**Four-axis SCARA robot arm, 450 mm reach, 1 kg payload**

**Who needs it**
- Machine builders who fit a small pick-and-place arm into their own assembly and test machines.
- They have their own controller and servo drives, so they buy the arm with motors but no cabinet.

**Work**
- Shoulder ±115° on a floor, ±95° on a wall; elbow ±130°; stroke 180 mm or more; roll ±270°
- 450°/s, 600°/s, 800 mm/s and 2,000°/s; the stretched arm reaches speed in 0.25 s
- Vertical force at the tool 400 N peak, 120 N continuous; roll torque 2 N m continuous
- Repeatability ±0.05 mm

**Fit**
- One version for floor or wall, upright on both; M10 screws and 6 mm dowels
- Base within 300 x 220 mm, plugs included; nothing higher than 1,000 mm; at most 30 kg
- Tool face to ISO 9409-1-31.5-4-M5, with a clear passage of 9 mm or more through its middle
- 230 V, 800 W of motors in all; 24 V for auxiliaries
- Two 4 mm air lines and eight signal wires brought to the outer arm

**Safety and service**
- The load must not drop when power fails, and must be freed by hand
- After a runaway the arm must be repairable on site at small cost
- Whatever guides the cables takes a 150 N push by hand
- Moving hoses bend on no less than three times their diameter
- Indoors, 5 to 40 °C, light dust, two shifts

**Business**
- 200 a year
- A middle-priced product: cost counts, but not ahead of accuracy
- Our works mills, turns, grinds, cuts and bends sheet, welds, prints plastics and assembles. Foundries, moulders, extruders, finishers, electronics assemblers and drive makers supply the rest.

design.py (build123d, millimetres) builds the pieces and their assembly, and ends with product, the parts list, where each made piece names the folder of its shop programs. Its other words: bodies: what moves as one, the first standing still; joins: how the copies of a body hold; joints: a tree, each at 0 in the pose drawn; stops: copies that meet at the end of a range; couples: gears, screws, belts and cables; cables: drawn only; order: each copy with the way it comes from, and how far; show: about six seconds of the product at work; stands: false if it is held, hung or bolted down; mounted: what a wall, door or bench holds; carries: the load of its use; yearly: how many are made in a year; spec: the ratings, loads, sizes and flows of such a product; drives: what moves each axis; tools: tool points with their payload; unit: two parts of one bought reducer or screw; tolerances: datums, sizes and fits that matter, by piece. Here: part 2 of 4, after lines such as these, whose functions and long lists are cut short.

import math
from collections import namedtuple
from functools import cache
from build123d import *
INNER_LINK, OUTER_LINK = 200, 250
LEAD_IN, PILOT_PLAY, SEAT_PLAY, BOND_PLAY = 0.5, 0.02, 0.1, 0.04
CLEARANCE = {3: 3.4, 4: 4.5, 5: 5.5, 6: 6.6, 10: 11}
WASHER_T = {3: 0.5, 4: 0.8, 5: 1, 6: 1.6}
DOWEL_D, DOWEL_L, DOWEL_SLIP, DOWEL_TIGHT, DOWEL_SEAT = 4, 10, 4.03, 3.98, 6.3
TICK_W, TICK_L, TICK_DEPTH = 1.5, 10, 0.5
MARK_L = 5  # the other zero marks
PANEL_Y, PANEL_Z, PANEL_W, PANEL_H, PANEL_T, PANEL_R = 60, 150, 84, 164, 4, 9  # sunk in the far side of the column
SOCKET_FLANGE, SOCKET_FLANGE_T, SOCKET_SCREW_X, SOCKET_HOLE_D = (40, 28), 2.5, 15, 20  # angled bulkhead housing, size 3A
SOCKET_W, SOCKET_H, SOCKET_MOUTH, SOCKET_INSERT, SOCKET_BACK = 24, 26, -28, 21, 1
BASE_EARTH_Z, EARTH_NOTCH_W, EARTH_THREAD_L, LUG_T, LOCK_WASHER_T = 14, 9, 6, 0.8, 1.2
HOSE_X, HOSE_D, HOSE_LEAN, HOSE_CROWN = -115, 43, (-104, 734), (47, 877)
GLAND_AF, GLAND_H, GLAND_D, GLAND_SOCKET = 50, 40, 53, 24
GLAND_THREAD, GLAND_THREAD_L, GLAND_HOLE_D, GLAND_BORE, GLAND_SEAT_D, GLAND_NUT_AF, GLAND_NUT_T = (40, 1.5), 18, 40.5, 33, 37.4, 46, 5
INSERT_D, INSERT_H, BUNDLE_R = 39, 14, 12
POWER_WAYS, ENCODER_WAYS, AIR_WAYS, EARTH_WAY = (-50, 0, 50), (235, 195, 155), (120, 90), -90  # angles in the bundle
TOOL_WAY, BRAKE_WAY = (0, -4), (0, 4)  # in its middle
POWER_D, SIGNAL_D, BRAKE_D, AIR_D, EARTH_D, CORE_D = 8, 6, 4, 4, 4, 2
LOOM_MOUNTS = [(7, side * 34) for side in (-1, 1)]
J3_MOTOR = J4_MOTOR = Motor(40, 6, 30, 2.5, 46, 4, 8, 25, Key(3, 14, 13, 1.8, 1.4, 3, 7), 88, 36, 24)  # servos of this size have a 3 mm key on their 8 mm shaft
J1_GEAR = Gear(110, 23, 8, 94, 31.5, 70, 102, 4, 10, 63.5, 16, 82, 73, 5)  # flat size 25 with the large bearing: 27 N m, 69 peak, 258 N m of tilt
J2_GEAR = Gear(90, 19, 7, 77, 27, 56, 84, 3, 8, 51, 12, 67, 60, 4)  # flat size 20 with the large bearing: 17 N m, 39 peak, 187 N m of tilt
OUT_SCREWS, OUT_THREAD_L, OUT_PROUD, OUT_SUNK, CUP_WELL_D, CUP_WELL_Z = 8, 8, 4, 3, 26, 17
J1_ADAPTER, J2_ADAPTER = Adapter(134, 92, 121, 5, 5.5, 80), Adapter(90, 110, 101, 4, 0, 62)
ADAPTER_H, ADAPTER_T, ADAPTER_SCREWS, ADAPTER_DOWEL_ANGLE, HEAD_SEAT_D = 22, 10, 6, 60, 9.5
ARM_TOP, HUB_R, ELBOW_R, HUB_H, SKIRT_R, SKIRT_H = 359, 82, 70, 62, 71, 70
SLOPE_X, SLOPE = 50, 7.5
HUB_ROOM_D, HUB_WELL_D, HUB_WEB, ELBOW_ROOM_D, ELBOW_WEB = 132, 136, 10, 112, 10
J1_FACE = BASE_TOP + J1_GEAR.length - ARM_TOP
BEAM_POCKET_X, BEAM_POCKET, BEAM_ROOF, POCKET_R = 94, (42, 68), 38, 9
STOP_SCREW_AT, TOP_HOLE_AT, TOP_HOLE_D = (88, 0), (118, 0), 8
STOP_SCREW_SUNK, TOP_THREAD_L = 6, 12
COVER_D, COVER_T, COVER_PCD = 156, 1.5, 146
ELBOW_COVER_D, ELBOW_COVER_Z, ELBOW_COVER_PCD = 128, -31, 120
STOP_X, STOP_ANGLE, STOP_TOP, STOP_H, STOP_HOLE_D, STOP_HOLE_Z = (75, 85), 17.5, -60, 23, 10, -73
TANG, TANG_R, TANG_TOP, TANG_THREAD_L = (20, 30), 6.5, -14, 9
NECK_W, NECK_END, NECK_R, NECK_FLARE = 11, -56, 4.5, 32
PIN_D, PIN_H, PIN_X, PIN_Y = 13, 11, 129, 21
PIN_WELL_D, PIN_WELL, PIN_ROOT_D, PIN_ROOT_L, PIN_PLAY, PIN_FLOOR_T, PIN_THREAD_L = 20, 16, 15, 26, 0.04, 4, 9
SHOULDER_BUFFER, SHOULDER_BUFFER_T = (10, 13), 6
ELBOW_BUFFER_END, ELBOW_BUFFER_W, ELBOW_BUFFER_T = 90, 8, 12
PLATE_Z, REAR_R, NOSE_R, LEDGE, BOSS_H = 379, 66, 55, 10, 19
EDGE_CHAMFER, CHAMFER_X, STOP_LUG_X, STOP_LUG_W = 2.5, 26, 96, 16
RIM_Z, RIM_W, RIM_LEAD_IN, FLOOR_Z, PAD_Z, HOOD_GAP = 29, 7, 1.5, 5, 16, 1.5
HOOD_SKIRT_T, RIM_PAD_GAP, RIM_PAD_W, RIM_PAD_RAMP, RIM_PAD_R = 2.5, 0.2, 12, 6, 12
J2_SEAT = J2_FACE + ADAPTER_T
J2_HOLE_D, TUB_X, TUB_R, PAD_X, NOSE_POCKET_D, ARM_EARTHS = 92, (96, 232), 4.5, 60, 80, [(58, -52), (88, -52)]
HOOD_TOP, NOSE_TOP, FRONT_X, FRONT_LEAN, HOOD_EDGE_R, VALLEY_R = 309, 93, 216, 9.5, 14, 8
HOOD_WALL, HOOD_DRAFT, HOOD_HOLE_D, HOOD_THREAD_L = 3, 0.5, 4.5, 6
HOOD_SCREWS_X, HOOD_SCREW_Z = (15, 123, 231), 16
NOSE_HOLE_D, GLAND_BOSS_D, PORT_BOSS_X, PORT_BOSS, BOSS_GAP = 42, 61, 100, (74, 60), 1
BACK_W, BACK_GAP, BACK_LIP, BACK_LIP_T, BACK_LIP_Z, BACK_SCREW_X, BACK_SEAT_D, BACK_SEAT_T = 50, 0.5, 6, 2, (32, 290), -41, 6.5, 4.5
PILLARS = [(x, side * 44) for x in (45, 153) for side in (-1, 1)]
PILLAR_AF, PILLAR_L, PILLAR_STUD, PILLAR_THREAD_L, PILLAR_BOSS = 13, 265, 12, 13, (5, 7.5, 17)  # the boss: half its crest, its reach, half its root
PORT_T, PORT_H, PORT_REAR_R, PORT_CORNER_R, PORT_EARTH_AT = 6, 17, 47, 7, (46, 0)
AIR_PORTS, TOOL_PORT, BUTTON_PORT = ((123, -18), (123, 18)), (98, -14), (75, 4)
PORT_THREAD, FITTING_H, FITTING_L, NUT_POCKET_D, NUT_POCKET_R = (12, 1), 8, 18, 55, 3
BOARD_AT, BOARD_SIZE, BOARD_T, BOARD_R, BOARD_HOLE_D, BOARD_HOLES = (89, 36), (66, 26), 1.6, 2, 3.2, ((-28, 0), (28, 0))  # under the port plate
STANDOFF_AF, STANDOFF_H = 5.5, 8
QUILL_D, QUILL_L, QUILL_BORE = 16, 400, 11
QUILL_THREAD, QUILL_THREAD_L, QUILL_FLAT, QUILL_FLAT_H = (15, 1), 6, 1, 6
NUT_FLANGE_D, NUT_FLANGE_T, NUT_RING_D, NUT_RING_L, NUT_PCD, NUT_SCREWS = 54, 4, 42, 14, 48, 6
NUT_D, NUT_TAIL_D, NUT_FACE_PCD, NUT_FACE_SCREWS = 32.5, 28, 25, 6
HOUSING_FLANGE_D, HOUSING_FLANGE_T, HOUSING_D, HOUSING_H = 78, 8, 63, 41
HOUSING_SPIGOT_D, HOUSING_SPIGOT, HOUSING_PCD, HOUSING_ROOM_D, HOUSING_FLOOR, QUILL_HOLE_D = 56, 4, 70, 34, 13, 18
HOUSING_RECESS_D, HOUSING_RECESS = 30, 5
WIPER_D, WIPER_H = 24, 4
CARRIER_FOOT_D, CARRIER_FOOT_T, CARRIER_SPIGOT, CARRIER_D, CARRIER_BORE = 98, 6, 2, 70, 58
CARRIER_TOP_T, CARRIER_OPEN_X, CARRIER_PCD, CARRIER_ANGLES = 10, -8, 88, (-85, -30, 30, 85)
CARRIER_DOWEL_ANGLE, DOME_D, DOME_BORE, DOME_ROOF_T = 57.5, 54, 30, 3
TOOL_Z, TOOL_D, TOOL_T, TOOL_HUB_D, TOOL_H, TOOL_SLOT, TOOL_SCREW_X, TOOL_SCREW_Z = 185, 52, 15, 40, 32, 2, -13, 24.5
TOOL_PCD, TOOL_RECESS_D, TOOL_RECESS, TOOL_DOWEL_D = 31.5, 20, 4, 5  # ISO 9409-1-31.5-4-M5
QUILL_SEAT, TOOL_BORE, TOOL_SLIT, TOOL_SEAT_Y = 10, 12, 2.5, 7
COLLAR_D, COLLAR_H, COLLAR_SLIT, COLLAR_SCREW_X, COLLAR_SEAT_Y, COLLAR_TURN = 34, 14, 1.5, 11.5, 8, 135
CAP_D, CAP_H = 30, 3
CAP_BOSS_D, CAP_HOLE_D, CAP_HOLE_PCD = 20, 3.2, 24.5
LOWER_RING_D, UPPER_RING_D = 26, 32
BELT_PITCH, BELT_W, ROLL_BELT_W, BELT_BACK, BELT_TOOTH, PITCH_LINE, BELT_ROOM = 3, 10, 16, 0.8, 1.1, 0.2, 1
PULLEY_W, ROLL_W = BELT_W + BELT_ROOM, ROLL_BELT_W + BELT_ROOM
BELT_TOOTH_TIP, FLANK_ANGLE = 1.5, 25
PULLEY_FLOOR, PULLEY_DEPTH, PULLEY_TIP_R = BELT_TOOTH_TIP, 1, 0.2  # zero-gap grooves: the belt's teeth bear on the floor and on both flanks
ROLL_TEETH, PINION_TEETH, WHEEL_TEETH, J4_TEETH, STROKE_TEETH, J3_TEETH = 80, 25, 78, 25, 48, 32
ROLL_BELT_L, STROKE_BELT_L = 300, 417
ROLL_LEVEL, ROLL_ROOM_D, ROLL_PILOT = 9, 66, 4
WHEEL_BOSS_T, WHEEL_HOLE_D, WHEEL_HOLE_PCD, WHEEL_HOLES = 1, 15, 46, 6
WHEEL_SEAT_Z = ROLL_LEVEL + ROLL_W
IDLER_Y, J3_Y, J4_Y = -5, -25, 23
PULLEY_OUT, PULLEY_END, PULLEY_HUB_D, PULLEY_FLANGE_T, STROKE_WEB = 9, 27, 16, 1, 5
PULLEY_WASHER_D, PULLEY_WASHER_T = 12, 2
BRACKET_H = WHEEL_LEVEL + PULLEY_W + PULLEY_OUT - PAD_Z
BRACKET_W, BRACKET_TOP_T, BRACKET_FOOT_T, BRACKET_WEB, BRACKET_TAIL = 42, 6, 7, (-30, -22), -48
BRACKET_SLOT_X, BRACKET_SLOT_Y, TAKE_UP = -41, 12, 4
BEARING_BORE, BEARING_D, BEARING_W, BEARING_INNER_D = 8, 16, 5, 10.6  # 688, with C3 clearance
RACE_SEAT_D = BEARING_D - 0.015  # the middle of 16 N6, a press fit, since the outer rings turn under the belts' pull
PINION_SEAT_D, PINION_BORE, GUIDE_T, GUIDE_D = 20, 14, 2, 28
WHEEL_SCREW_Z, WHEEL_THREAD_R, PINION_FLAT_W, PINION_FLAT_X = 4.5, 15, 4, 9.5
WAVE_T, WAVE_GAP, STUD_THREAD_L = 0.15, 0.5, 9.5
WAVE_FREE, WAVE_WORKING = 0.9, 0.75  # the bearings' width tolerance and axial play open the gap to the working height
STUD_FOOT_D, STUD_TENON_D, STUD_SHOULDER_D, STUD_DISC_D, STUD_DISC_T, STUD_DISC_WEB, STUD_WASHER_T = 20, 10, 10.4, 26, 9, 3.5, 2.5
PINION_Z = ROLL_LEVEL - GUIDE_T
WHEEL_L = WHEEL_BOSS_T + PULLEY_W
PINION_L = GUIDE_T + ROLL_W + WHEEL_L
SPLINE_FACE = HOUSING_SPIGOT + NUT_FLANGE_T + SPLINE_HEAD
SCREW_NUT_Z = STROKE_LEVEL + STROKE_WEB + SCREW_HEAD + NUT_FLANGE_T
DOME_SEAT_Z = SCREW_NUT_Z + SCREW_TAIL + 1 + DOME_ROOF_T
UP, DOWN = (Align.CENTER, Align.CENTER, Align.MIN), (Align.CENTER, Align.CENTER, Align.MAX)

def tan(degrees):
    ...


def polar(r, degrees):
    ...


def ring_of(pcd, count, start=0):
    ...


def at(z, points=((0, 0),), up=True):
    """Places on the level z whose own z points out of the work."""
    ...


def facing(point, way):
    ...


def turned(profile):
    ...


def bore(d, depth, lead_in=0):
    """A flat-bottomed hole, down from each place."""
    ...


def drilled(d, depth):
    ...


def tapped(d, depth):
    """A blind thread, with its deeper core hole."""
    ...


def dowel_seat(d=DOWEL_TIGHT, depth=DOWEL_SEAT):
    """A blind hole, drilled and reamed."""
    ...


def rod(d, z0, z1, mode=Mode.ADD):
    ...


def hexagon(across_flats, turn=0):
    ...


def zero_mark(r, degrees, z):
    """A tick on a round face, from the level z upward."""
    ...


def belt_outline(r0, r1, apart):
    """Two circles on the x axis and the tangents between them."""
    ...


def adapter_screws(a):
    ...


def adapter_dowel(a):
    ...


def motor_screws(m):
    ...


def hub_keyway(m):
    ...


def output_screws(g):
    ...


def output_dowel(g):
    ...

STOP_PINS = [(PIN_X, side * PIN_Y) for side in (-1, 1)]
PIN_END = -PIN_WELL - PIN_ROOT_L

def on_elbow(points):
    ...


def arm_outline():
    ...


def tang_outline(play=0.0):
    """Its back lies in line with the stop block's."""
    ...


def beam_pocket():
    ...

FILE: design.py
@cache
def make_inner_arm():
    with BuildPart() as p:
        extrude(arm_outline(), amount=-HUB_H)
        split(bisect_by=Plane((SLOPE_X, 0, -HUB_H), z_dir=(-tan(SLOPE), 0, 1)))
        rod(2 * SKIRT_R, -SKIRT_H, -HUB_H / 2)
        # shoulder: the drive's room below, the screws' well above
        rod(HUB_ROOM_D, -SKIRT_H, J1_FACE - OUT_SUNK, Mode.SUBTRACT)
        with Locations(at(J1_FACE - OUT_SUNK, up=False)):
            bore(J1_GEAR.out_d, OUT_SUNK, LEAD_IN)
        with Locations(at(0)):
            bore(HUB_WELL_D, -J1_FACE - HUB_WEB)
        with Locations(at(0, output_screws(J1_GEAR))):
            bore(CLEARANCE[J1_GEAR.out_screw], -J1_FACE)
        with Locations(at(0, output_dowel(J1_GEAR))):
            bore(DOWEL_TIGHT, -J1_FACE)
        with Locations(at(0, ring_of(COVER_PCD, 4, 45))):
            tapped(3, 8)
        # beam: the room that the stop block bends in, the socket of its tang, and its screw
        extrude(beam_pocket().moved(Pos(0, 0, -BEAM_ROOF)), amount=-HUB_H, mode=Mode.SUBTRACT)
        extrude(tang_outline().moved(Pos(0, 0, TANG_TOP)), amount=-HUB_H, mode=Mode.SUBTRACT)
        with Locations(at(0, [STOP_SCREW_AT])):
            bore(HEAD_SEAT_D, STOP_SCREW_SUNK)
            bore(CLEARANCE[5], -TANG_TOP)
        with Locations(at(0, [TOP_HOLE_AT])):
            tapped(TOP_HOLE_D, TOP_THREAD_L)
        # stop pins: the wells that they bend in, their seats, and their screws from below
        with Locations(at(0, STOP_PINS)):
            bore(PIN_WELL_D, PIN_WELL)
            bore(CLEARANCE[5], HUB_H)
        with Locations(at(-PIN_WELL, STOP_PINS)):
            bore(PIN_ROOT_D, PIN_ROOT_L)
        with Locations(at(PIN_END - PIN_FLOOR_T, STOP_PINS)):
            bore(HEAD_SEAT_D, HUB_H)
        # elbow: the output's seat above, the screws' room below
        with Locations(at(0, on_elbow([(0, 0)]))):
            bore(J2_GEAR.out_d, OUT_SUNK, LEAD_IN)
        with Locations(at(-HUB_H, on_elbow([(0, 0)]), up=False)):
            bore(ELBOW_COVER_D, HUB_H + ELBOW_COVER_Z)
            bore(ELBOW_ROOM_D, HUB_H - OUT_SUNK - ELBOW_WEB)
        with Locations(at(0, on_elbow(output_screws(J2_GEAR)))):
            bore(CLEARANCE[J2_GEAR.out_screw], OUT_SUNK + ELBOW_WEB)
        with Locations(at(0, on_elbow(output_dowel(J2_GEAR)))):
            bore(DOWEL_TIGHT, OUT_SUNK + ELBOW_WEB)
        with Locations(at(ELBOW_COVER_Z, on_elbow(ring_of(ELBOW_COVER_PCD, 4, 45)), up=False)):
            tapped(3, 8)
        # zero marks, which line up with those of the base and the outer arm
        zero_mark(SKIRT_R, -90, -SKIRT_H)
        with BuildSketch():
            with Locations((INNER_LINK, ELBOW_R)):
                SlotCenterToCenter(2 * MARK_L, TICK_W, rotation=90)
        extrude(amount=-TICK_DEPTH, mode=Mode.SUBTRACT)
    return p.part


def cover_sketch(d, pcd):
    with BuildSketch() as s:
        Circle(d / 2)
        with Locations(ring_of(pcd, 4, 45)):
            Circle(CLEARANCE[3] / 2, mode=Mode.SUBTRACT)
    return s.sketch


def make_shoulder_cover():
    with BuildPart() as p:
        extrude(cover_sketch(COVER_D, COVER_PCD), amount=COVER_T)
    return p.part


def make_elbow_cover():
    with BuildPart() as p:
        extrude(cover_sketch(ELBOW_COVER_D - 1, ELBOW_COVER_PCD), amount=COVER_T)
    return p.part


def stop_outline():
    """The head seen from above; its flanks are radial, like the lug's."""
    inner, outer = STOP_X
    with BuildSketch() as s:
        Polygon(*[(x, side * x * tan(STOP_ANGLE)) for x, side in ((inner, -1), (outer, -1), (outer, 1), (inner, 1))], align=None)
    return s.sketch


def neck_notches():
    """What is cut from both sides to leave the neck, between the tang and the head's sloping shoulders."""
    half, reach = NECK_W / 2, BEAM_POCKET[1] / 2
    with BuildSketch(Plane.YZ) as s:
        Polygon((half, -BEAM_ROOF), (half, NECK_END), (half + reach, NECK_END - reach * tan(NECK_FLARE)), (half + reach, -BEAM_ROOF), align=None)
        fillet(s.vertices(), NECK_R)
        mirror(about=Plane.YZ)
    return s.sketch


def make_stop_block():
    """Meets the lug of the base flank on flank. Its soft neck bends under a runaway, before the reducer or the arm is harmed; it is then pulled out by its hole and renewed."""
    with BuildPart() as p:
        extrude(tang_outline(SEAT_PLAY).moved(Pos(0, 0, STOP_TOP)), amount=TANG_TOP - STOP_TOP)
        chamfer(p.edges().group_by(Axis.Z)[-1], LEAD_IN)
        extrude(stop_outline().moved(Pos(0, 0, STOP_TOP)), amount=STOP_H, dir=(0, 0, -1))
        extrude(neck_notches(), amount=2 * HUB_R, dir=(1, 0, 0), mode=Mode.SUBTRACT)
        with Locations(at(TANG_TOP, [STOP_SCREW_AT])):
            tapped(5, TANG_THREAD_L)
        with Locations(facing((STOP_X[1], 0, STOP_HOLE_Z), (1, 0, 0))):
            bore(STOP_HOLE_D, STOP_X[1] - STOP_X[0])
    return p.part


def pin_profile():
    root, step = PIN_ROOT_D - PIN_PLAY, (PIN_ROOT_D - PIN_D) / 2
    return [(0, PIN_END), (root, PIN_END, LEAD_IN), (root, -PIN_WELL), (PIN_D, step - PIN_WELL), (PIN_D, PIN_H, 1), (0, PIN_H)]


def make_stop_pin():
    """Stands free in its well, and bends above its thicker root before the seat yields. A screw from below keeps it, so that it can be renewed."""
    with BuildPart() as p:
        add(turned(pin_profile()))
        with Locations(at(PIN_END, up=False)):
            tapped(5, PIN_THREAD_L)
    return p.part


def make_shoulder_buffer():
    with BuildPart() as p:
        Box(*SHOULDER_BUFFER, SHOULDER_BUFFER_T, align=UP)
    return p.part


def elbow_buffer_sketch():
    """Fills the corner between the outer arm's boss and its lug, so that the pin's whole width meets rubber."""
    with BuildSketch() as s:
        with Locations((0, STOP_LUG_W / 2)):
            Rectangle(ELBOW_BUFFER_END, ELBOW_BUFFER_W, align=(Align.MIN, Align.MIN))
        add(boss_outline(), mode=Mode.SUBTRACT)
    return s.sketch


def make_elbow_buffer():
    with BuildPart() as p:
        extrude(elbow_buffer_sketch(), amount=ELBOW_BUFFER_T)
    return p.part


# ---------------------------------------------------------------- belt drives
def pitch_r(teeth):
    return teeth * BELT_PITCH / math.tau


def tip_r(teeth):
    return pitch_r(teeth) - PITCH_LINE


def tip_d(teeth):
    return round(2 * tip_r(teeth), 2)


def centres(length, large, small):
    """How far apart a belt of that pitch length holds two pulleys."""
    free = length - BELT_PITCH * (large + small) / 2
    return (free + math.sqrt(free**2 - 8 * (pitch_r(large) - pitch_r(small)) ** 2)) / 4


def behind(place, apart, y):
    """The point on the line y that lies so far from that place, toward the elbow."""
    return round(place[0] - math.sqrt(apart**2 - (y - place[1]) ** 2), 1), y


QUILL_AT = (OUTER_LINK, 0)
IDLER_AT = behind(QUILL_AT, centres(ROLL_BELT_L, ROLL_TEETH, PINION_TEETH), IDLER_Y)
J4_AT = behind(IDLER_AT, centres(ROLL_BELT_L, WHEEL_TEETH, J4_TEETH), J4_Y)
J3_AT = behind(QUILL_AT, centres(STROKE_BELT_L, STROKE_TEETH, J3_TEETH), J3_Y)


def bar_corners(teeth):
    """The corners of zero-gap AT3 toothed bar, four to a groove: tip, floor, floor, tip. A tooth stands on the x axis."""
    tip, floor = tip_d(teeth) / 2, tip_d(teeth) / 2 - PULLEY_DEPTH
    rise = math.sqrt(tip**2 - (PULLEY_FLOOR / 2 + PULLEY_DEPTH * tan(FLANK_ANGLE)) ** 2) - floor
    mouth = PULLEY_FLOOR / 2 + rise * tan(FLANK_ANGLE)
    groove = [(floor + rise, -mouth), (floor, -PULLEY_FLOOR / 2), (floor, PULLEY_FLOOR / 2), (floor + rise, mouth)]
    return [tuple(Vector(corner).rotate(Axis.Z, 360 * (k + 0.5) / teeth))[:2] for k in range(teeth) for corner in groove]


@cache
def bar_section(teeth):
    with BuildSketch() as s:
        Polygon(*bar_corners(teeth), align=None)
        fillet([v for v in s.vertices() if math.hypot(v.X, v.Y) > tip_r(teeth) - PULLEY_DEPTH / 2], PULLEY_TIP_R)
    return s.sketch


def clear_d(teeth):
    """A pulley's turned profile passes outside the teeth, which stay as the bar has them."""
    return math.ceil(tip_d(teeth))


def from_bar(teeth, profile):
    with BuildPart() as p:
        extrude(bar_section(teeth), amount=max(point[1] for point in profile))
        add(turned(profile), mode=Mode.INTERSECT)
    return p.part


ROLL_WEB = WHEEL_SEAT_Z - SPLINE_FACE


def roll_pulley_profile():
    """A cup whose bore takes the nut's head, and whose rim reaches down round the nut's screws; z = 0 is its closed face."""
    rim, pilot = clear_d(ROLL_TEETH), ROLL_WEB + ROLL_PILOT
    return [(QUILL_HOLE_D, 0, LEAD_IN), (rim, 0), (rim, ROLL_W), (ROLL_ROOM_D, ROLL_W, LEAD_IN), (ROLL_ROOM_D, pilot), (NUT_D, pilot, LEAD_IN), (NUT_D, ROLL_WEB), (QUILL_HOLE_D, ROLL_WEB)]


def stroke_pulley_profile():
    """A cup whose bore takes the nut's head; z = 0 is its closed face."""
    rim = clear_d(STROKE_TEETH)
    return [(QUILL_HOLE_D, 0, LEAD_IN), (rim, 0), (rim, PULLEY_W), (NUT_D, PULLEY_W, LEAD_IN), (NUT_D, STROKE_WEB), (QUILL_HOLE_D, STROKE_WEB)]


def nut_pulley(teeth, profile, web):
    with BuildPart() as p:
        add(from_bar(teeth, profile))
        with Locations(at(web, ring_of(NUT_FACE_PCD, NUT_FACE_SCREWS))):
            bore(CLEARANCE[3], web)
    return p.part


def make_roll_pulley():
    return nut_pulley(ROLL_TEETH, roll_pulley_profile(), ROLL_WEB)


def make_stroke_pulley():
    return nut_pulley(STROKE_TEETH, stroke_pulley_profile(), STROKE_WEB)


def pinion_profile():
    seat, race_seat, tip, top = PINION_SEAT_D - BOND_PLAY, RACE_SEAT_D, clear_d(PINION_TEETH), GUIDE_T + ROLL_W
    return [(race_seat, 0, 0.3), (seat, 0, LEAD_IN), (seat, GUIDE_T), (tip, GUIDE_T), (tip, top), (seat, top), (seat, PINION_L, LEAD_IN), (race_seat, PINION_L, 0.3),
            (race_seat, PINION_L - BEARING_W), (PINION_BORE, PINION_L - BEARING_W), (PINION_BORE, BEARING_W), (race_seat, BEARING_W)]


def make_idler_pinion():
    with BuildPart() as p:
        add(from_bar(PINION_TEETH, pinion_profile()))
        with Locations((PINION_FLAT_X, 0, GUIDE_T + ROLL_W + WHEEL_SCREW_Z)):
            Box(PINION_FLAT_W, PINION_SEAT_D, PINION_FLAT_W, align=(Align.MIN, Align.CENTER, Align.CENTER), mode=Mode.SUBTRACT)
    return p.part


def wheel_profile():
    """Its boss guides the roll belt, and lifts its rim clear of the roll pulley."""
    rim = clear_d(WHEEL_TEETH)
    return [(PINION_SEAT_D, 0, LEAD_IN), (GUIDE_D, 0), (GUIDE_D, WHEEL_BOSS_T), (rim, WHEEL_BOSS_T), (rim, WHEEL_L), (PINION_SEAT_D, WHEEL_L, LEAD_IN)]


WHEEL_LIGHTENING = ring_of(WHEEL_HOLE_PCD, WHEEL_HOLES, 180 / WHEEL_HOLES)


def make_idler_wheel():
    """Bonded on the pinion, with a set screw on its flat: a press fit would close the bearing under it."""
    rim = tip_d(WHEEL_TEETH) / 2
    with BuildPart() as p:
        add(from_bar(WHEEL_TEETH, wheel_profile()))
        with Locations(facing((rim, 0, WHEEL_SCREW_Z), (1, 0, 0))):
            drilled(CLEARANCE[3], rim - WHEEL_THREAD_R)
            bore(3, rim)
        with Locations(at(WHEEL_L, WHEEL_LIGHTENING)):
            bore(WHEEL_HOLE_D, WHEEL_L)
    return p.part


def guide_profile():
    return [(PINION_SEAT_D, 0), (GUIDE_D, 0), (GUIDE_D, GUIDE_T, LEAD_IN), (PINION_SEAT_D, GUIDE_T, LEAD_IN)]


def make_belt_guide():
    return turned(guide_profile())


def stud_profile():
    """z = 0 stands on the plate's floor; the tenon runs in the plate's slot."""
    tenon, shoulder, seat = STUD_TENON_D - 0.1, PINION_Z - FLOOR_Z, BEARING_BORE - 0.01
    top = shoulder + PINION_L + WAVE_GAP
    return [(0, 0.5 - FLOOR_Z), (tenon, 0.5 - FLOOR_Z, LEAD_IN), (tenon, 0), (STUD_FOOT_D, 0), (STUD_FOOT_D, shoulder - 0.5), (STUD_SHOULDER_D, shoulder - 0.5),
            (STUD_SHOULDER_D, shoulder), (seat, shoulder), (seat, top, LEAD_IN), (0, top)]


def make_idler_stud():
    profile = stud_profile()
    with BuildPart() as p:
        add(turned(profile))
        with Locations(*at(profile[0][1], up=False), *at(profile[-1][1])):
            tapped(4, STUD_THREAD_L)
    return p.part


def make_wave_washer():
    """Pushes the upper bearing's inner ring down the stud."""
    bow = STUD_SHOULDER_D**2 / (8 * (WAVE_WORKING - WAVE_T))
    with BuildPart() as p:
        with BuildSketch(Plane.XZ):
            with Locations((0, bow + WAVE_T)):
                Circle(bow + WAVE_T)
                Circle(bow, mode=Mode.SUBTRACT)
        extrude(amount=STUD_SHOULDER_D, both=True)
        rod(STUD_SHOULDER_D, -1, 2 * WAVE_WORKING, Mode.INTERSECT)
        rod(BEARING_BORE + 0.2, -1, 2 * WAVE_WORKING, Mode.SUBTRACT)
    return p.part


def idler_washer_profile():
    return [(CLEARANCE[4], 0), (STUD_SHOULDER_D, 0), (STUD_SHOULDER_D, STUD_WASHER_T, LEAD_IN), (CLEARANCE[4], STUD_WASHER_T)]


def make_idler_washer():
    """Seats on the end of the stud, so that only the wave washer under it loads the bearings."""
    return turned(idler_washer_profile())


def stud_disc_profile():
    return [(CLEARANCE[4], 0), (STUD_DISC_D, 0), (STUD_DISC_D, STUD_DISC_T, 1), (8, STUD_DISC_T), (8, STUD_DISC_WEB), (CLEARANCE[4], STUD_DISC_WEB)]


def make_stud_disc():
    return turned(stud_disc_profile())


def make_motor_pulley(teeth):
    """A flanged and keyed catalogue pulley that stands on the shaft's shoulder, in its motor's coordinates."""
    m, flange = J3_MOTOR, tip_d(teeth) + 5
    with BuildPart() as p:
        rod(PULLEY_HUB_D, m.pilot_h, PULLEY_END)
        rod(flange, PULLEY_OUT - PULLEY_FLANGE_T, PULLEY_OUT)
        extrude(bar_section(teeth).moved(Pos(0, 0, PULLEY_OUT)), amount=PULLEY_W)
        rod(flange, PULLEY_OUT + PULLEY_W, PULLEY_OUT + PULLEY_W + PULLEY_FLANGE_T)
        with Locations(at(m.pilot_h, up=False)):
            bore(m.shaft_d, PULLEY_END, LEAD_IN)
        hub_keyway(m)
    return p.part


def pulley_washer_profile():
    return [(CLEARANCE[3], 0), (PULLEY_WASHER_D, 0), (PULLEY_WASHER_D, PULLEY_WASHER_T, LEAD_IN), (CLEARANCE[3], PULLEY_WASHER_T)]


def make_pulley_washer():
    return turned(pulley_washer_profile())


def make_belt(large, small, apart, width=BELT_W):
    r0, r1 = tip_d(large) / 2, tip_d(small) / 2
    side = 90 - math.degrees(math.asin((r0 - r1) / apart))
    span = math.sqrt(apart**2 - (r0 - r1) ** 2)
    with BuildPart() as p:
        with BuildSketch():
            add(belt_outline(r0 + BELT_BACK, r1 + BELT_BACK, apart))
            add(belt_outline(r0, r1, apart), mode=Mode.SUBTRACT)
            for way in (-1, 1):
                with Locations([Rot(0, 0, way * side) * Pos(r0, -way * k * BELT_PITCH) for k in range(4, int(span / BELT_PITCH) - 2)]):
                    Trapezoid(BELT_TOOTH_TIP + 2 * BELT_TOOTH * tan(FLANK_ANGLE), BELT_TOOTH, 90 - FLANK_ANGLE, rotation=90, align=(Align.CENTER, Align.MIN))
        extrude(amount=width)
    return p.part


BRACKET_SLOTS = [(BRACKET_SLOT_X, side * BRACKET_SLOT_Y) for side in (-1, 1)]


def make_motor_bracket():
    """Carries a 40 mm servo over its pulley, and slides on its slots to tension the belt."""
    (back, front), nose, under = BRACKET_WEB, BRACKET_W / 2, BRACKET_H - BRACKET_TOP_T
    with BuildPart() as p:
        with BuildSketch(Plane.XZ):
            Polygon((BRACKET_TAIL, 0), (front, 0), (front, under), (nose, under), (nose, BRACKET_H), (back, BRACKET_H), (back, BRACKET_FOOT_T), (BRACKET_TAIL, BRACKET_FOOT_T), align=None)
        extrude(amount=BRACKET_W / 2, both=True)
        with Locations(at(BRACKET_H)):
            bore(J4_MOTOR.pilot_d, BRACKET_TOP_T, LEAD_IN)
            with Locations(motor_screws(J4_MOTOR)):
                bore(J4_MOTOR.screw, BRACKET_TOP_T)
        with BuildSketch():
            with Locations(BRACKET_SLOTS):
                SlotCenterToCenter(TAKE_UP, CLEARANCE[5])
        extrude(amount=BRACKET_FOOT_T, mode=Mode.SUBTRACT)
    return p.part


# ---------------------------------------------------------------- outer arm
TAPER = math.degrees(math.asin((REAR_R - NOSE_R) / OUTER_LINK))
RIM_INSET, RIM_PAD_INSET = HOOD_WALL + HOOD_GAP, HOOD_SKIRT_T + RIM_PAD_GAP
J2_DOWEL = [(x, -y) for x, y in adapter_dowel(J2_ADAPTER)]  # the adapter lies upside down
CARRIER_SCREWS = [polar(CARRIER_PCD / 2, a) for a in CARRIER_ANGLES]
CARRIER_DOWELS = [polar(CARRIER_PCD / 2, side * CARRIER_DOWEL_ANGLE) for side in (-1, 1)]
J3_SCREWS, J4_SCREWS = ([(x + u, y + v) for u, v in BRACKET_SLOTS] for x, y in (J3_AT, J4_AT))


def on_quill(points):
    return [(OUTER_LINK + x, y) for x, y in points]


def outer_outline(inset=0.0):
    return belt_outline(REAR_R - inset, NOSE_R - inset, OUTER_LINK)


def flank(x, side, inset, z):
    """A place on the side of the outer arm, x along that side; its z points outward."""
    normal = Vector(*polar(1, side * (90 - TAPER)))
    along = Vector(*polar(1, -side * TAPER))
    return facing(normal * (REAR_R - inset) + along * x + Vector(0, 0, z), normal)


def hood_screws(inset):
    return [flank(x, side, inset, HOOD_SCREW_Z) for side in (-1, 1) for x in HOOD_SCREWS_X]


def back_screw(inset):
    return facing((inset - REAR_R, 0, HOOD_SCREW_Z), (-1, 0, 0))


def rim_outline():
    """Stands well clear of the hood, which meets it only on a pad at each screw, where its flat sides give."""
    crest, root = RIM_PAD_W / 2, RIM_PAD_W / 2 + RIM_PAD_RAMP
    pad = ((-root, RIM_INSET), (-crest, RIM_PAD_INSET), (crest, RIM_PAD_INSET), (root, RIM_INSET))
    stations = [(0, RIM_INSET), *((x + dx, inset) for x in HOOD_SCREWS_X for dx, inset in pad), (OUTER_LINK * math.cos(math.radians(TAPER)), RIM_INSET)]
    with BuildSketch() as s:
        with BuildLine():
            for side in (-1, 1):
                FilletPolyline(*[flank(x, side, inset, 0).position for x, inset in stations], radius=RIM_PAD_R)
            CenterArc((0, 0), REAR_R - RIM_INSET, 90 - TAPER, 180 + 2 * TAPER)
            CenterArc(QUILL_AT, NOSE_R - RIM_INSET, TAPER - 90, 180 - 2 * TAPER)
        make_face()
    return s.sketch


def boss_outline():
    """The round boss over the elbow, with the lug that meets the stop pins."""
    with BuildSketch() as s:
        Circle(REAR_R)
        Rectangle(STOP_LUG_X, STOP_LUG_W, align=(Align.MIN, Align.CENTER))
        fillet([v for v in s.vertices() if 0 < v.X < REAR_R], 4.5)
        chamfer(s.vertices().group_by(Axis.X)[-1], 3)
    return s.sketch


def tub_half(x):
    return (REAR_R - RIM_INSET - RIM_W) / math.cos(math.radians(TAPER)) - x * tan(TAPER)


def belt_tub():
    """The pocket that the belts run in; it leaves a boss for each front pillar."""
    (start, end), (x, y), (crest, reach, root) = TUB_X, PILLARS[3], PILLAR_BOSS
    side = [(start, tub_half(start)), (x - root, tub_half(x - root)), (x - crest, y - reach), (x + crest, y - reach), (x + root, tub_half(x + root)), (end, tub_half(end))]
    with BuildSketch() as s:
        Polygon(*[(u, -v) for u, v in side], *side[::-1], align=None)
        fillet(s.vertices(), TUB_R)
    return s.sketch


def roll_motor_seat():
    end = TUB_X[0] + 2 * TUB_R
    with BuildSketch() as s:
        Polygon((PAD_X, 0), (end, 0), (end, tub_half(end)), (PAD_X, tub_half(PAD_X)), align=None)
        fillet(s.vertices().group_by(Axis.X)[0], TUB_R)
    return s.sketch


def edge_chamfer():
    """What the chamfer takes from the plate's lower edge: both sides and the nose; it runs out before the boss."""
    reach = EDGE_CHAMFER + 0.5
    with BuildPart() as p:
        with BuildLine() as path:
            start, end = (flank(CHAMFER_X, side, -0.5, 0).position for side in (-1, 1))
            nose = CenterArc((OUTER_LINK, 0), NOSE_R + 0.5, TAPER - 90, 180 - 2 * TAPER)
            Line(start, nose @ 0)
            Line(nose @ 1, end)
        with BuildSketch(Plane(start, x_dir=(0, 0, 1), z_dir=nose @ 0 - start)):
            Polygon((0, -reach), (reach, 0), (0, reach), align=None)
        sweep(path=path.wire())
        with Locations(start, end):
            Cone(reach, 0, reach, align=UP)
    return p.part


@cache
def make_outer_arm():
    with BuildPart() as p:
        extrude(outer_outline(), amount=LEDGE)
        add(edge_chamfer(), mode=Mode.SUBTRACT)
        extrude(rim_outline().moved(Pos(0, 0, LEDGE)), amount=RIM_Z - LEDGE, dir=(0, 0, 1))
        chamfer(p.edges().group_by(Axis.Z)[-1], RIM_LEAD_IN)
        extrude(boss_outline(), amount=-BOSS_H)
        # seat of the elbow drive
        with Locations(at(RIM_Z)):
            bore(J2_ADAPTER.motor_side_d, RIM_Z - J2_SEAT, LEAD_IN)
            bore(J2_HOLE_D, RIM_Z + BOSS_H)
        with Locations(at(J2_SEAT, adapter_screws(J2_ADAPTER))):
            tapped(J2_ADAPTER.screw, 11.5)
        with Locations(at(J2_SEAT, J2_DOWEL)):
            dowel_seat()
        # belt tub, motor seats and the idler's slot
        extrude(belt_tub().moved(Pos(0, 0, FLOOR_Z)), amount=RIM_Z, mode=Mode.SUBTRACT)
        extrude(roll_motor_seat().moved(Pos(0, 0, PAD_Z)), amount=RIM_Z, mode=Mode.SUBTRACT)
        with Locations(at(PAD_Z, J4_SCREWS)):
            tapped(5, 9.3)
        with Locations(at(RIM_Z, J3_SCREWS)):
            tapped(5, 12)
        with Locations(at(RIM_Z, PILLARS)):
            tapped(6, PILLAR_THREAD_L)
        with BuildSketch():
            with Locations(IDLER_AT):
                SlotCenterToCenter(TAKE_UP, STUD_TENON_D)
        extrude(amount=FLOOR_Z, mode=Mode.SUBTRACT)
        # nose
        with Locations(at(RIM_Z, on_quill([(0, 0)]))):
            bore(NOSE_POCKET_D, RIM_Z - FLOOR_Z, LEAD_IN)
        with Locations(at(0, on_quill([(0, 0)]), up=False)):
            bore(HOUSING_SPIGOT_D, FLOOR_Z, LEAD_IN)
        with Locations(at(FLOOR_Z, on_quill(ring_of(HOUSING_PCD, 4, 45)))):
            bore(CLEARANCE[4], FLOOR_Z)
        with Locations(at(RIM_Z, on_quill(CARRIER_SCREWS) + ARM_EARTHS)):
            tapped(4, 8)
        with Locations(at(RIM_Z, on_quill(CARRIER_DOWELS))):
            dowel_seat()
        with Locations(hood_screws(RIM_PAD_INSET)):
            tapped(3, HOOD_THREAD_L)
        with Locations(back_screw(RIM_INSET)):
            bore(3, REAR_R - J2_ADAPTER.motor_side_d / 2)
        zero_mark(REAR_R, 90, -BOSS_H)
    return p.part

@cache
def hood_body(inset):
    """The hood's outside, or with an inset the room under it."""
    top, nose, edge_r = HOOD_TOP - inset, NOSE_TOP - inset, HOOD_EDGE_R - inset
    plan = outer_outline(inset).moved(Pos(0, 0, LEDGE))
    front = Plane((FRONT_X, 0, NOSE_TOP), z_dir=(-1, 0, -tan(FRONT_LEAN))).offset(inset)
    with BuildPart() as low:
        extrude(plan, amount=nose - LEDGE, taper=HOOD_DRAFT)
        fillet(low.edges().group_by(Axis.Z)[-1], edge_r)
    with BuildPart() as p:
        extrude(plan, amount=top - LEDGE, taper=HOOD_DRAFT)
        split(bisect_by=front)
        fillet([e for e in p.edges() if e.center().Z > top - 1 or e.center().Z > nose and e.center().X > FRONT_X / 2], edge_r)
        add(low.part)
        valley = [e for e in p.edges() if 0 < FRONT_X + 1 - e.center().X < HOOD_EDGE_R and abs(e.center().Z - nose) < edge_r / 2]
        fillet(valley, VALLEY_R + inset)
    return p.part


def port_bosses(gap=0.0):
    with BuildSketch() as s:
        Circle(GLAND_BOSS_D / 2 + gap)
        with Locations((PORT_BOSS_X, 0)):
            RectangleRounded(PORT_BOSS[0] + 2 * gap, PORT_BOSS[1] + 2 * gap, POCKET_R + gap)
    return s.sketch


@cache
def make_hood():
    """Lifts off the wired robot, over collar, ports and gland, while the hose passes through the slot in its back. Its skirt is milled inside, where it goes over the rim."""
    with BuildPart() as p:
        add(hood_body(0))
        add(hood_body(HOOD_WALL), mode=Mode.SUBTRACT)
        extrude(outer_outline(HOOD_SKIRT_T), amount=RIM_Z + HOOD_GAP, dir=(0, 0, 1), mode=Mode.SUBTRACT)
        extrude(port_bosses(BOSS_GAP).moved(Pos(0, 0, HOOD_TOP)), amount=-2 * HOOD_WALL, mode=Mode.SUBTRACT)
        Box(2 * REAR_R, BACK_W, HOOD_TOP, align=(Align.MAX, Align.CENTER, Align.MIN), mode=Mode.SUBTRACT)
        with Locations(at(NOSE_TOP, on_quill([(0, 0)]))):
            bore(NOSE_HOLE_D, 2 * HOOD_WALL)
        with Locations(hood_screws(0)):
            bore(HOOD_HOLE_D, 2 * HOOD_WALL)
    return p.part


PORT_DECK = RIM_Z + PILLAR_L + PORT_T
BACK_SEAT_Z = PORT_DECK + BACK_SEAT_T


def on_back(inset, z):
    """A point of the hood's section behind the elbow."""
    return REAR_R - inset - (z - LEDGE) * tan(HOOD_DRAFT), z


def make_hood_back():
    """Fills the hood's slot flush, with a lip behind each edge. It stays on rim and port plate when the hood is lifted."""
    (low, high), under, hub, rim = BACK_LIP_Z, HOOD_TOP - HOOD_WALL, GLAND_BOSS_D / 2 + BOSS_GAP, REAR_R - RIM_INSET
    lip_face, lip_back = HOOD_WALL + HOOD_GAP, HOOD_WALL + HOOD_GAP + BACK_LIP_T
    rearward = (Align.MAX, Align.CENTER, Align.MIN)
    with BuildPart() as lips:
        with BuildSketch(Plane.XZ):
            Polygon(on_back(lip_face, low), on_back(lip_face, high), on_back(lip_back, high), on_back(lip_back, low), align=None)
        revolve(axis=Axis.Z)
        Box(2 * REAR_R, BACK_W + 2 * BACK_LIP, HOOD_TOP, align=rearward, mode=Mode.INTERSECT)
    with BuildPart() as p:
        with BuildSketch(Plane.XZ) as section:
            Polygon(on_back(0, LEDGE), on_back(0, HOOD_TOP), (hub, HOOD_TOP), (hub, PORT_DECK), (PORT_REAR_R, PORT_DECK), (PORT_REAR_R, under), on_back(HOOD_WALL, under),
                    on_back(HOOD_WALL, high), on_back(lip_back, high), on_back(lip_back, low), (rim, low), (rim, LEDGE), align=None)
            for inset in (0, HOOD_WALL):
                fillet(section.vertices().sort_by_distance((*on_back(inset, HOOD_TOP - inset), 0))[0], HOOD_EDGE_R - inset)
        revolve(axis=Axis.Z)
        Box(2 * REAR_R, BACK_W - 2 * BACK_GAP, HOOD_TOP, align=rearward, mode=Mode.INTERSECT)
        add(lips.part)
        with Locations(back_screw(0)):
            bore(CLEARANCE[3], 2 * HOOD_WALL)
        with Locations((BACK_SCREW_X, 0, HOOD_TOP)):
            bore(BACK_SEAT_D, HOOD_TOP - BACK_SEAT_Z)
            bore(CLEARANCE[3], HOOD_TOP - PORT_DECK)
    return p.part


USER_PORTS = [*AIR_PORTS, TOOL_PORT, BUTTON_PORT]
STANDOFFS = [(BOARD_AT[0] + x, BOARD_AT[1] + y) for x, y in BOARD_HOLES]
SUNK_D = 11.4  # countersink for ISO 10642 M5


def port_outline():
    (rear_x, rear_y), (front_x, front_y) = PILLARS[1], PILLARS[3]
    with BuildSketch() as s:
        with BuildLine():
            corners = [(front_x + PORT_CORNER_R, front_y + PORT_CORNER_R), (rear_x - PORT_CORNER_R, front_y + PORT_CORNER_R), polar(PORT_REAR_R, 115)]
            Polyline(*corners[::-1], *[(x, -y) for x, y in corners])
            CenterArc((0, 0), PORT_REAR_R, 115, 130)
        make_face()
        fillet([v for v in s.vertices() if v.X > 0], PORT_CORNER_R)
    return s.sketch


def gland_nut_pocket():
    """Holds the lock nut by two flats while the gland is screwed in from above."""
    with BuildSketch() as s:
        Circle(NUT_POCKET_D / 2)
        Rectangle(2 * NUT_POCKET_D, GLAND_NUT_AF + 0.5, mode=Mode.INTERSECT)
        fillet([v for v in s.vertices() if abs(v.Y) > 1], NUT_POCKET_R)
    return s.sketch


def make_port_plate():
    """Carries the upper gland and the user's ports; its bosses stand through the hood."""
    with BuildPart() as p:
        extrude(port_outline(), amount=PORT_T, dir=(0, 0, 1))
        extrude(port_bosses(), amount=PORT_H)
        with Locations(at(PORT_H)):
            bore(GLAND_HOLE_D, PORT_H)
        extrude(gland_nut_pocket(), amount=GLAND_NUT_T, mode=Mode.SUBTRACT)
        with Locations(at(PORT_H, USER_PORTS)):
            bore(PORT_THREAD[0], PORT_H)
        with Locations(at(PORT_T, LOOM_MOUNTS)):
            bore(CLEARANCE[4], PORT_T)
        with Locations(at(PORT_T, PILLARS)):
            bore(CLEARANCE[5], PORT_T, (SUNK_D - CLEARANCE[5]) / 2)
        with Locations(at(PORT_T, [PORT_EARTH_AT])):
            bore(4, PORT_T)
        with Locations(at(PORT_T, [(BACK_SCREW_X, 0), *STANDOFFS])):
            bore(3, PORT_T)
    return p.part


def make_brake_board():
    """Feeds each brake from its drive's output or from the release button, through a diode of its own."""
    with BuildPart() as p:
        with BuildSketch():
            RectangleRounded(*BOARD_SIZE, BOARD_R)
            with Locations(BOARD_HOLES):
                Circle(BOARD_HOLE_D / 2, mode=Mode.SUBTRACT)
        extrude(amount=BOARD_T)
    return p.part


def make_standoff():
    with BuildPart() as p:
        with BuildSketch():
            hexagon(STANDOFF_AF)
        extrude(amount=STANDOFF_H)
        rod(3, -PORT_T, 0)
        with Locations(at(STANDOFF_H)):
            bore(3, STANDOFF_H - 2)
    return p.part


def make_pillar():
    """Stands on a steel stud. Under 150 N on the gland the four sway 0.5 mm, with 5 N m at each foot, which lifts at 11."""
    with BuildPart() as p:
        with BuildSketch():
            hexagon(PILLAR_AF)
        extrude(amount=PILLAR_L)
        with Locations(at(0, up=False)):
            tapped(6, PILLAR_THREAD_L)
        with Locations(at(PILLAR_L)):
            tapped(5, PILLAR_THREAD_L)
    return p.part


# ---------------------------------------------------------------- quill
def nut_race(play):
    return [(NUT_D + play, -NUT_RING_L + 3), (NUT_D + 5 + play, -NUT_RING_L + 5.5), (NUT_D + 5 + play, -1.5), (NUT_D + play, 1)]


def make_nut_ring():
    """The flanged outer ring of a nut's angular contact bearing."""
    with BuildPart() as p:
        add(turned([(NUT_D + 0.05, -NUT_RING_L), (NUT_RING_D - PILOT_PLAY, -NUT_RING_L, LEAD_IN), (NUT_RING_D - PILOT_PLAY, 0), (NUT_FLANGE_D, 0), (NUT_FLANGE_D, NUT_FLANGE_T),
                    (NUT_D + 0.05, NUT_FLANGE_T), *nut_race(0.05)[::-1]]))
        with Locations(at(NUT_FLANGE_T, ring_of(NUT_PCD, NUT_SCREWS))):
            bore(CLEARANCE[3], NUT_FLANGE_T)
    return p.part


def make_nut(head, tail):
    face, body = NUT_FLANGE_T + head, NUT_D - PILOT_PLAY
    with BuildPart() as p:
        add(turned([(QUILL_D + 0.04, -tail, LEAD_IN), (NUT_TAIL_D, -tail, LEAD_IN), (NUT_TAIL_D, -NUT_RING_L), (body, -NUT_RING_L), *nut_race(-PILOT_PLAY),
                    (body, face, LEAD_IN), (QUILL_D + 0.04, face, LEAD_IN)]))
        with Locations(at(face, ring_of(NUT_FACE_PCD, NUT_FACE_SCREWS))):
            bore(3, 8)
    return p.part


def make_quill():
    """The hollow screw and spline shaft, with a thread for the cap and a sunk flat for the tool flange; its ball tracks are left smooth"""
    shaft, neck, shoulder = QUILL_D - 0.01, QUILL_THREAD[0], QUILL_L - QUILL_THREAD_L
    with BuildPart() as p:
        add(turned([(QUILL_BORE, 0, LEAD_IN), (shaft, 0, LEAD_IN), (shaft, shoulder), (neck, shoulder), (neck, QUILL_L, LEAD_IN), (QUILL_BORE, QUILL_L, LEAD_IN)]))
        with Locations((QUILL_D / 2 - QUILL_FLAT, 0, TOOL_SCREW_Z - QUILL_SEAT)):
            Box(QUILL_D, QUILL_D, QUILL_FLAT_H, align=(Align.MIN, Align.CENTER, Align.CENTER), mode=Mode.SUBTRACT)
    return p.part


def housing_profile():
    spigot, floor, recess = HOUSING_SPIGOT_D - PILOT_PLAY, HOUSING_FLOOR - HOUSING_H, HOUSING_RECESS - HOUSING_H
    return [(HOUSING_RECESS_D, -HOUSING_H, LEAD_IN), (HOUSING_D, -HOUSING_H, 1), (HOUSING_D, -HOUSING_FLANGE_T), (HOUSING_FLANGE_D, -HOUSING_FLANGE_T, LEAD_IN), (HOUSING_FLANGE_D, 0, LEAD_IN),
            (spigot, 0), (spigot, HOUSING_SPIGOT, LEAD_IN), (NUT_RING_D, HOUSING_SPIGOT, LEAD_IN), (NUT_RING_D, HOUSING_SPIGOT - NUT_RING_L - 1), (HOUSING_ROOM_D, HOUSING_SPIGOT - NUT_RING_L - 1),
            (HOUSING_ROOM_D, floor), (WIPER_D, floor, LEAD_IN), (WIPER_D, floor - WIPER_H), (QUILL_HOLE_D, floor - WIPER_H), (QUILL_HOLE_D, recess, LEAD_IN), (HOUSING_RECESS_D, recess)]


def make_nut_housing():
    with BuildPart() as p:
        add(turned(housing_profile()))
        with Locations(at(HOUSING_SPIGOT, ring_of(NUT_PCD, NUT_SCREWS))):
            tapped(3, 7.5)
        with Locations(at(0, ring_of(HOUSING_PCD, 4, 45))):
            bore(4, HOUSING_FLANGE_T)
        zero_mark(HOUSING_D / 2, 90, -HOUSING_H)
    return p.part


def make_wiper():
    return turned([(WIPER_D - 4, 0), (WIPER_D + 0.6, 0, LEAD_IN), (WIPER_D + 0.6, WIPER_H), (WIPER_D - 4, WIPER_H), (WIPER_D - 4, 2.5), (QUILL_D, 1.5), (QUILL_D, 0.5)])


CARRIER_ROOF = SCREW_NUT_Z - RIM_Z
CARRIER_OPEN = CARRIER_ROOF - NUT_FLANGE_T
DOME_SEAT = DOME_SEAT_Z - RIM_Z
CARRIER_H = DOME_SEAT + 1


def carrier_profile():
    spigot, barrel, ring, tail = NOSE_POCKET_D - SEAT_PLAY, CARRIER_ROOF + CARRIER_TOP_T, CARRIER_ROOF + NUT_RING_L + 1, DOME_SEAT - DOME_ROOF_T
    return [(CARRIER_BORE, -CARRIER_SPIGOT, LEAD_IN), (spigot, -CARRIER_SPIGOT, LEAD_IN), (spigot, 0), (CARRIER_FOOT_D, 0, LEAD_IN), (CARRIER_FOOT_D, CARRIER_FOOT_T, LEAD_IN),
            (CARRIER_D, CARRIER_FOOT_T), (CARRIER_D, barrel, 1), (DOME_D, barrel), (DOME_D, CARRIER_H, 1), (UPPER_RING_D + 1, CARRIER_H), (UPPER_RING_D + 1, DOME_SEAT),
            (QUILL_HOLE_D, DOME_SEAT, LEAD_IN), (QUILL_HOLE_D, tail), (DOME_BORE, tail), (DOME_BORE, ring), (NUT_RING_D, ring), (NUT_RING_D, CARRIER_ROOF, LEAD_IN),
            (CARRIER_BORE, CARRIER_ROOF)]


def make_nut_carrier():
    """Holds the screw nut over the spline nut on two dowels, and is open toward the belts. Its dome carries the collar's damper clear of the turning nut."""
    with BuildPart() as p:
        add(turned(carrier_profile()))
        with Locations((CARRIER_OPEN_X, 0, CARRIER_OPEN)):
            Box(CARRIER_FOOT_D, 2 * CARRIER_FOOT_D, CARRIER_H, align=(Align.MAX, Align.CENTER, Align.MAX), mode=Mode.SUBTRACT)
        with Locations(at(CARRIER_ROOF, ring_of(NUT_PCD, NUT_SCREWS), up=False)):
            tapped(3, 7.5)
        with Locations(at(CARRIER_FOOT_T, CARRIER_SCREWS)):
            bore(CLEARANCE[4], CARRIER_FOOT_T)
        with Locations(at(CARRIER_FOOT_T, CARRIER_DOWELS)):
            bore(DOWEL_SLIP, CARRIER_FOOT_T)
    return p.part


def make_stop_ring(d, high, hole):
    return turned([(hole, 0), (d, 0), (d, high, 1), (hole, high)])


TOOL_HOLES, TOOL_DOWEL = ring_of(TOOL_PCD, 4, 45), ring_of(TOOL_PCD, 1)


def tool_flange_profile():
    return [(TOOL_RECESS_D, 0, LEAD_IN), (TOOL_D, 0, 1), (TOOL_D, TOOL_T, 1), (TOOL_HUB_D, TOOL_T), (TOOL_HUB_D, TOOL_H, 1), (QUILL_D, TOOL_H, LEAD_IN),
            (QUILL_D, QUILL_SEAT), (TOOL_BORE, QUILL_SEAT), (TOOL_BORE, TOOL_RECESS), (TOOL_RECESS_D, TOOL_RECESS)]


def clamp_screw_hole(d, x, z, seat, head_d, reach):
    """Across a slit on the plane y = 0: the head's seat and a clear hole on the +y side, the thread on the other."""
    with Locations(facing((x, reach, z), (0, 1, 0))):
        bore(head_d, reach - seat)
        bore(CLEARANCE[d], reach)
        bore(d, 2 * reach)


def make_tool_flange():
    """Clamped on the quill. A set screw in the quill's sunk flat clocks it, and keeps it on if the clamp lets go."""
    with BuildPart() as p:
        add(turned(tool_flange_profile()))
        with Locations(at(0, TOOL_HOLES, up=False)):
            tapped(5, 8)
        with Locations(at(0, TOOL_DOWEL, up=False)):
            dowel_seat(TOOL_DOWEL_D)
        with Locations((0, 0, TOOL_T)):
            Box(TOOL_D, TOOL_D, TOOL_SLOT, align=(Align.MAX, Align.CENTER, Align.MIN), mode=Mode.SUBTRACT)
            Box(TOOL_D, TOOL_SLIT, TOOL_H, align=(Align.MAX, Align.CENTER, Align.MIN), mode=Mode.SUBTRACT)
        clamp_screw_hole(5, TOOL_SCREW_X, TOOL_SCREW_Z, TOOL_SEAT_Y, 9.5, TOOL_HUB_D / 2)
        with Locations(facing((TOOL_HUB_D / 2, 0, TOOL_SCREW_Z), (1, 0, 0))):
            bore(5, TOOL_HUB_D / 2)
        zero_mark(TOOL_HUB_D / 2, 90, TOOL_H - MARK_L)
    return p.part


def collar_profile():
    recess, floor = CAP_BOSS_D + 1, COLLAR_H + CAP_H - QUILL_THREAD_L - 0.5
    return [(QUILL_D, 0, LEAD_IN), (COLLAR_D, 0, LEAD_IN), (COLLAR_D, COLLAR_H, LEAD_IN), (recess, COLLAR_H, LEAD_IN), (recess, floor), (QUILL_D, floor)]


def make_top_collar():
    with BuildPart() as p:
        add(turned(collar_profile()))
        Box(COLLAR_D, COLLAR_SLIT, COLLAR_H, align=(Align.MIN, Align.CENTER, Align.MIN), mode=Mode.SUBTRACT)
        clamp_screw_hole(4, COLLAR_SCREW_X, COLLAR_H / 2, COLLAR_SEAT_Y, 8, COLLAR_D / 2)
    return p.part


def cap_profile():
    """z = 0 lies on the collar."""
    low = CAP_H - QUILL_THREAD_L
    return [(QUILL_THREAD[0], low), (CAP_BOSS_D, low, LEAD_IN), (CAP_BOSS_D, 0), (CAP_D, 0), (CAP_D, CAP_H, 1), (QUILL_THREAD[0], CAP_H)]


def make_quill_cap():
    """A ring nut that backs the collar, with holes for a pin spanner. It leaves the quill's whole bore open to the tool's lines."""
    with BuildPart() as p:
        add(turned(cap_profile()))
        with Locations(at(CAP_H, ring_of(CAP_HOLE_PCD, 2))):
            bore(CAP_HOLE_D, CAP_H)
    return p.part


# ---------------------------------------------------------------- glands, ports and terminals (the panel's face at z = 0)
def make_gland():
    neck = GLAND_AF - 2
    with BuildPart() as p:
        with BuildSketch():
            hexagon(GLAND_AF, 30)
        extrude(amount=14)
        add(turned([(0, -GLAND_THREAD_L), (GLAND_THREAD[0], -GLAND_THREAD_L, LEAD_IN), (GLAND_THREAD[0], 0), (neck, 0), (neck, 24), (GLAND_D - 2, 25), (GLAND_D - 2, 30), (neck, 30), (neck, 32),
                    (GLAND_D, 33), (GLAND_D, GLAND_H, 1), (0, GLAND_H)]))
        with Locations(at(GLAND_H)):
            bore(HOSE_D + 0.5, GLAND_SOCKET)
            bore(GLAND_SEAT_D, GLAND_SOCKET + INSERT_H)
            bore(GLAND_BORE, 2 * GLAND_H)
    return p.part


def make_gland_nut():
    with BuildPart() as p:
        with BuildSketch():
            hexagon(GLAND_NUT_AF)
            Circle(GLAND_THREAD[0] / 2, mode=Mode.SUBTRACT)
        extrude(amount=GLAND_NUT_T)
    return p.part


def in_bundle(*angles):
    return [polar(BUNDLE_R, angle) for angle in angles]


def make_gland_insert():
    """Has a slit way for each lead, with 2 mm of rubber between them. In a gland it seals, between the shoulder and the hose's end."""
    with BuildPart() as p:
        add(turned([(0, 0), (INSERT_D, 0, 1), (INSERT_D, INSERT_H, 1), (0, INSERT_H)]))
        for d, places in ((POWER_D, in_bundle(*POWER_WAYS)), (SIGNAL_D, [*in_bundle(*ENCODER_WAYS), TOOL_WAY, BRAKE_WAY]), (AIR_D, in_bundle(*AIR_WAYS)), (EARTH_D, in_bundle(EARTH_WAY))):
            with Locations(at(INSERT_H, places)):
                bore(d, INSERT_H)
    return p.part


def panel_part(thread_d, flats, top_d, top, hole_d, through):
    with BuildPart() as p:
        with BuildSketch():
            hexagon(flats)
        extrude(amount=3)
        add(turned([(0, -FITTING_L), (thread_d, -FITTING_L, LEAD_IN), (thread_d, 0), (top_d, 0), (top_d, top, LEAD_IN), (0, top)]))
        if hole_d:
            with Locations(at(top)):
                bore(hole_d, top + FITTING_L if through else top)
    return p.part


def make_air_fitting():
    return panel_part(PORT_THREAD[0], 14, 9, FITTING_H, 4.1, True)


def make_tool_socket():
    return panel_part(PORT_THREAD[0], 14, 12, FITTING_H - 1, 8.3, False)


def make_button():
    return panel_part(PORT_THREAD[0], 14, 10, FITTING_H - 3, 0, False)


def make_base_socket():
    """An angled bulkhead housing of size 3A with its locking lever and keyed insert."""
    half, wall = SOCKET_W / 2, (SOCKET_W - SOCKET_INSERT) / 2
    with BuildPart() as p:
        with BuildSketch(Plane.YZ) as side:
            Polygon((SOCKET_MOUTH, SOCKET_H - SOCKET_W), (-half, SOCKET_H - SOCKET_W), (-half, 0), (half, 0), (half, SOCKET_H), (SOCKET_MOUTH, SOCKET_H), align=None)
            fillet(side.vertices().sort_by_distance((half, SOCKET_H, 0))[0], half)
        extrude(amount=half, both=True)
        with BuildSketch():
            RectangleRounded(*SOCKET_FLANGE, 4)
            with Locations([(way * SOCKET_SCREW_X, 0) for way in (-1, 1)]):
                Circle(CLEARANCE[3] / 2, mode=Mode.SUBTRACT)
        extrude(amount=SOCKET_FLANGE_T)
        with Locations((0, SOCKET_MOUTH + 7, half)):  # the lever
            Box(SOCKET_W + 6, 8, SOCKET_H - half + 2, align=UP)
        rod(SOCKET_HOLE_D - 0.5, -PANEL_T - SOCKET_BACK, 0)  # the sleeve that takes the leads through the panel
        with BuildSketch(Plane((0, SOCKET_MOUTH, SOCKET_H - half), x_dir=(1, 0, 0), z_dir=(0, 1, 0))) as mouth:
            Rectangle(SOCKET_INSERT, SOCKET_INSERT)
            chamfer(mouth.vertices()[0], 2 * wall)
        extrude(amount=half, mode=Mode.SUBTRACT)
    return p.part


def make_lock_washer():
    return turned([(4.3, 0), (8, 0), (8, LOCK_WASHER_T), (4.3, LOCK_WASHER_T)])


def make_earth_lug():
    with BuildPart() as p:
        with BuildSketch():
            Circle(4)
            Rectangle(10, 4, align=(Align.MIN, Align.CENTER))
            Circle(2.15, mode=Mode.SUBTRACT)
        extrude(amount=LUG_T)
        with Locations((6, 0, 0)):
            Box(8, 4.5, 4.5, align=(Align.MIN, Align.CENTER, Align.MIN))
    return p.part


# ---------------------------------------------------------------- standard parts
def screw(d, length, head, key, socket):
    with BuildPart() as p:
        add(turned([(0, -length), (d, -length, 0.12 * d), *head, (0, head[-1][1])]))
        with BuildSketch(Plane.XY.offset(head[-1][1])):
            hexagon(key)
        extrude(amount=-socket, mode=Mode.SUBTRACT)
    return p.part


@cache
def cap_screw(d, length):
    head, key = {3: (5.5, 2.5), 4: (7, 3), 5: (8.5, 4), 6: (10, 5)}[d]
    return screw(d, length, [(d, 0), (head, 0), (head, d, d / 10)], key, 0.55 * d)


@cache
def button_screw(d, length):
    head, high = 1.9 * d, 0.55 * d
    return screw(d, length, [(d, 0), (head, 0), (head, 0.15 * high), (0.91 * head, 0.4 * high), (0.7 * head, 0.78 * high), (0.45 * head, high)], {3: 2, 4: 2.5}[d], 0.6 * high)


@cache
def sunk_screw(d, length):
    return screw(d, length, [(d, -0.62 * d), (2.24 * d, 0)], 0.6 * d, 0.44 * d)


@cache
def set_screw(d, length):
    return screw(d, length, [(d, 0)], d / 2, 0.52 * d)


def make_stud(d, length):
    return turned([(0, -length), (d, -length, 0.1 * d), (d, 0), (0, 0)])


def washer(d):
    hole, outside = {3: (3.2, 7), 4: (4.3, 9), 5: (5.3, 10), 6: (6.4, 12)}[d]
    return turned([(hole, 0), (outside, 0), (outside, WASHER_T[d]), (hole, WASHER_T[d])])
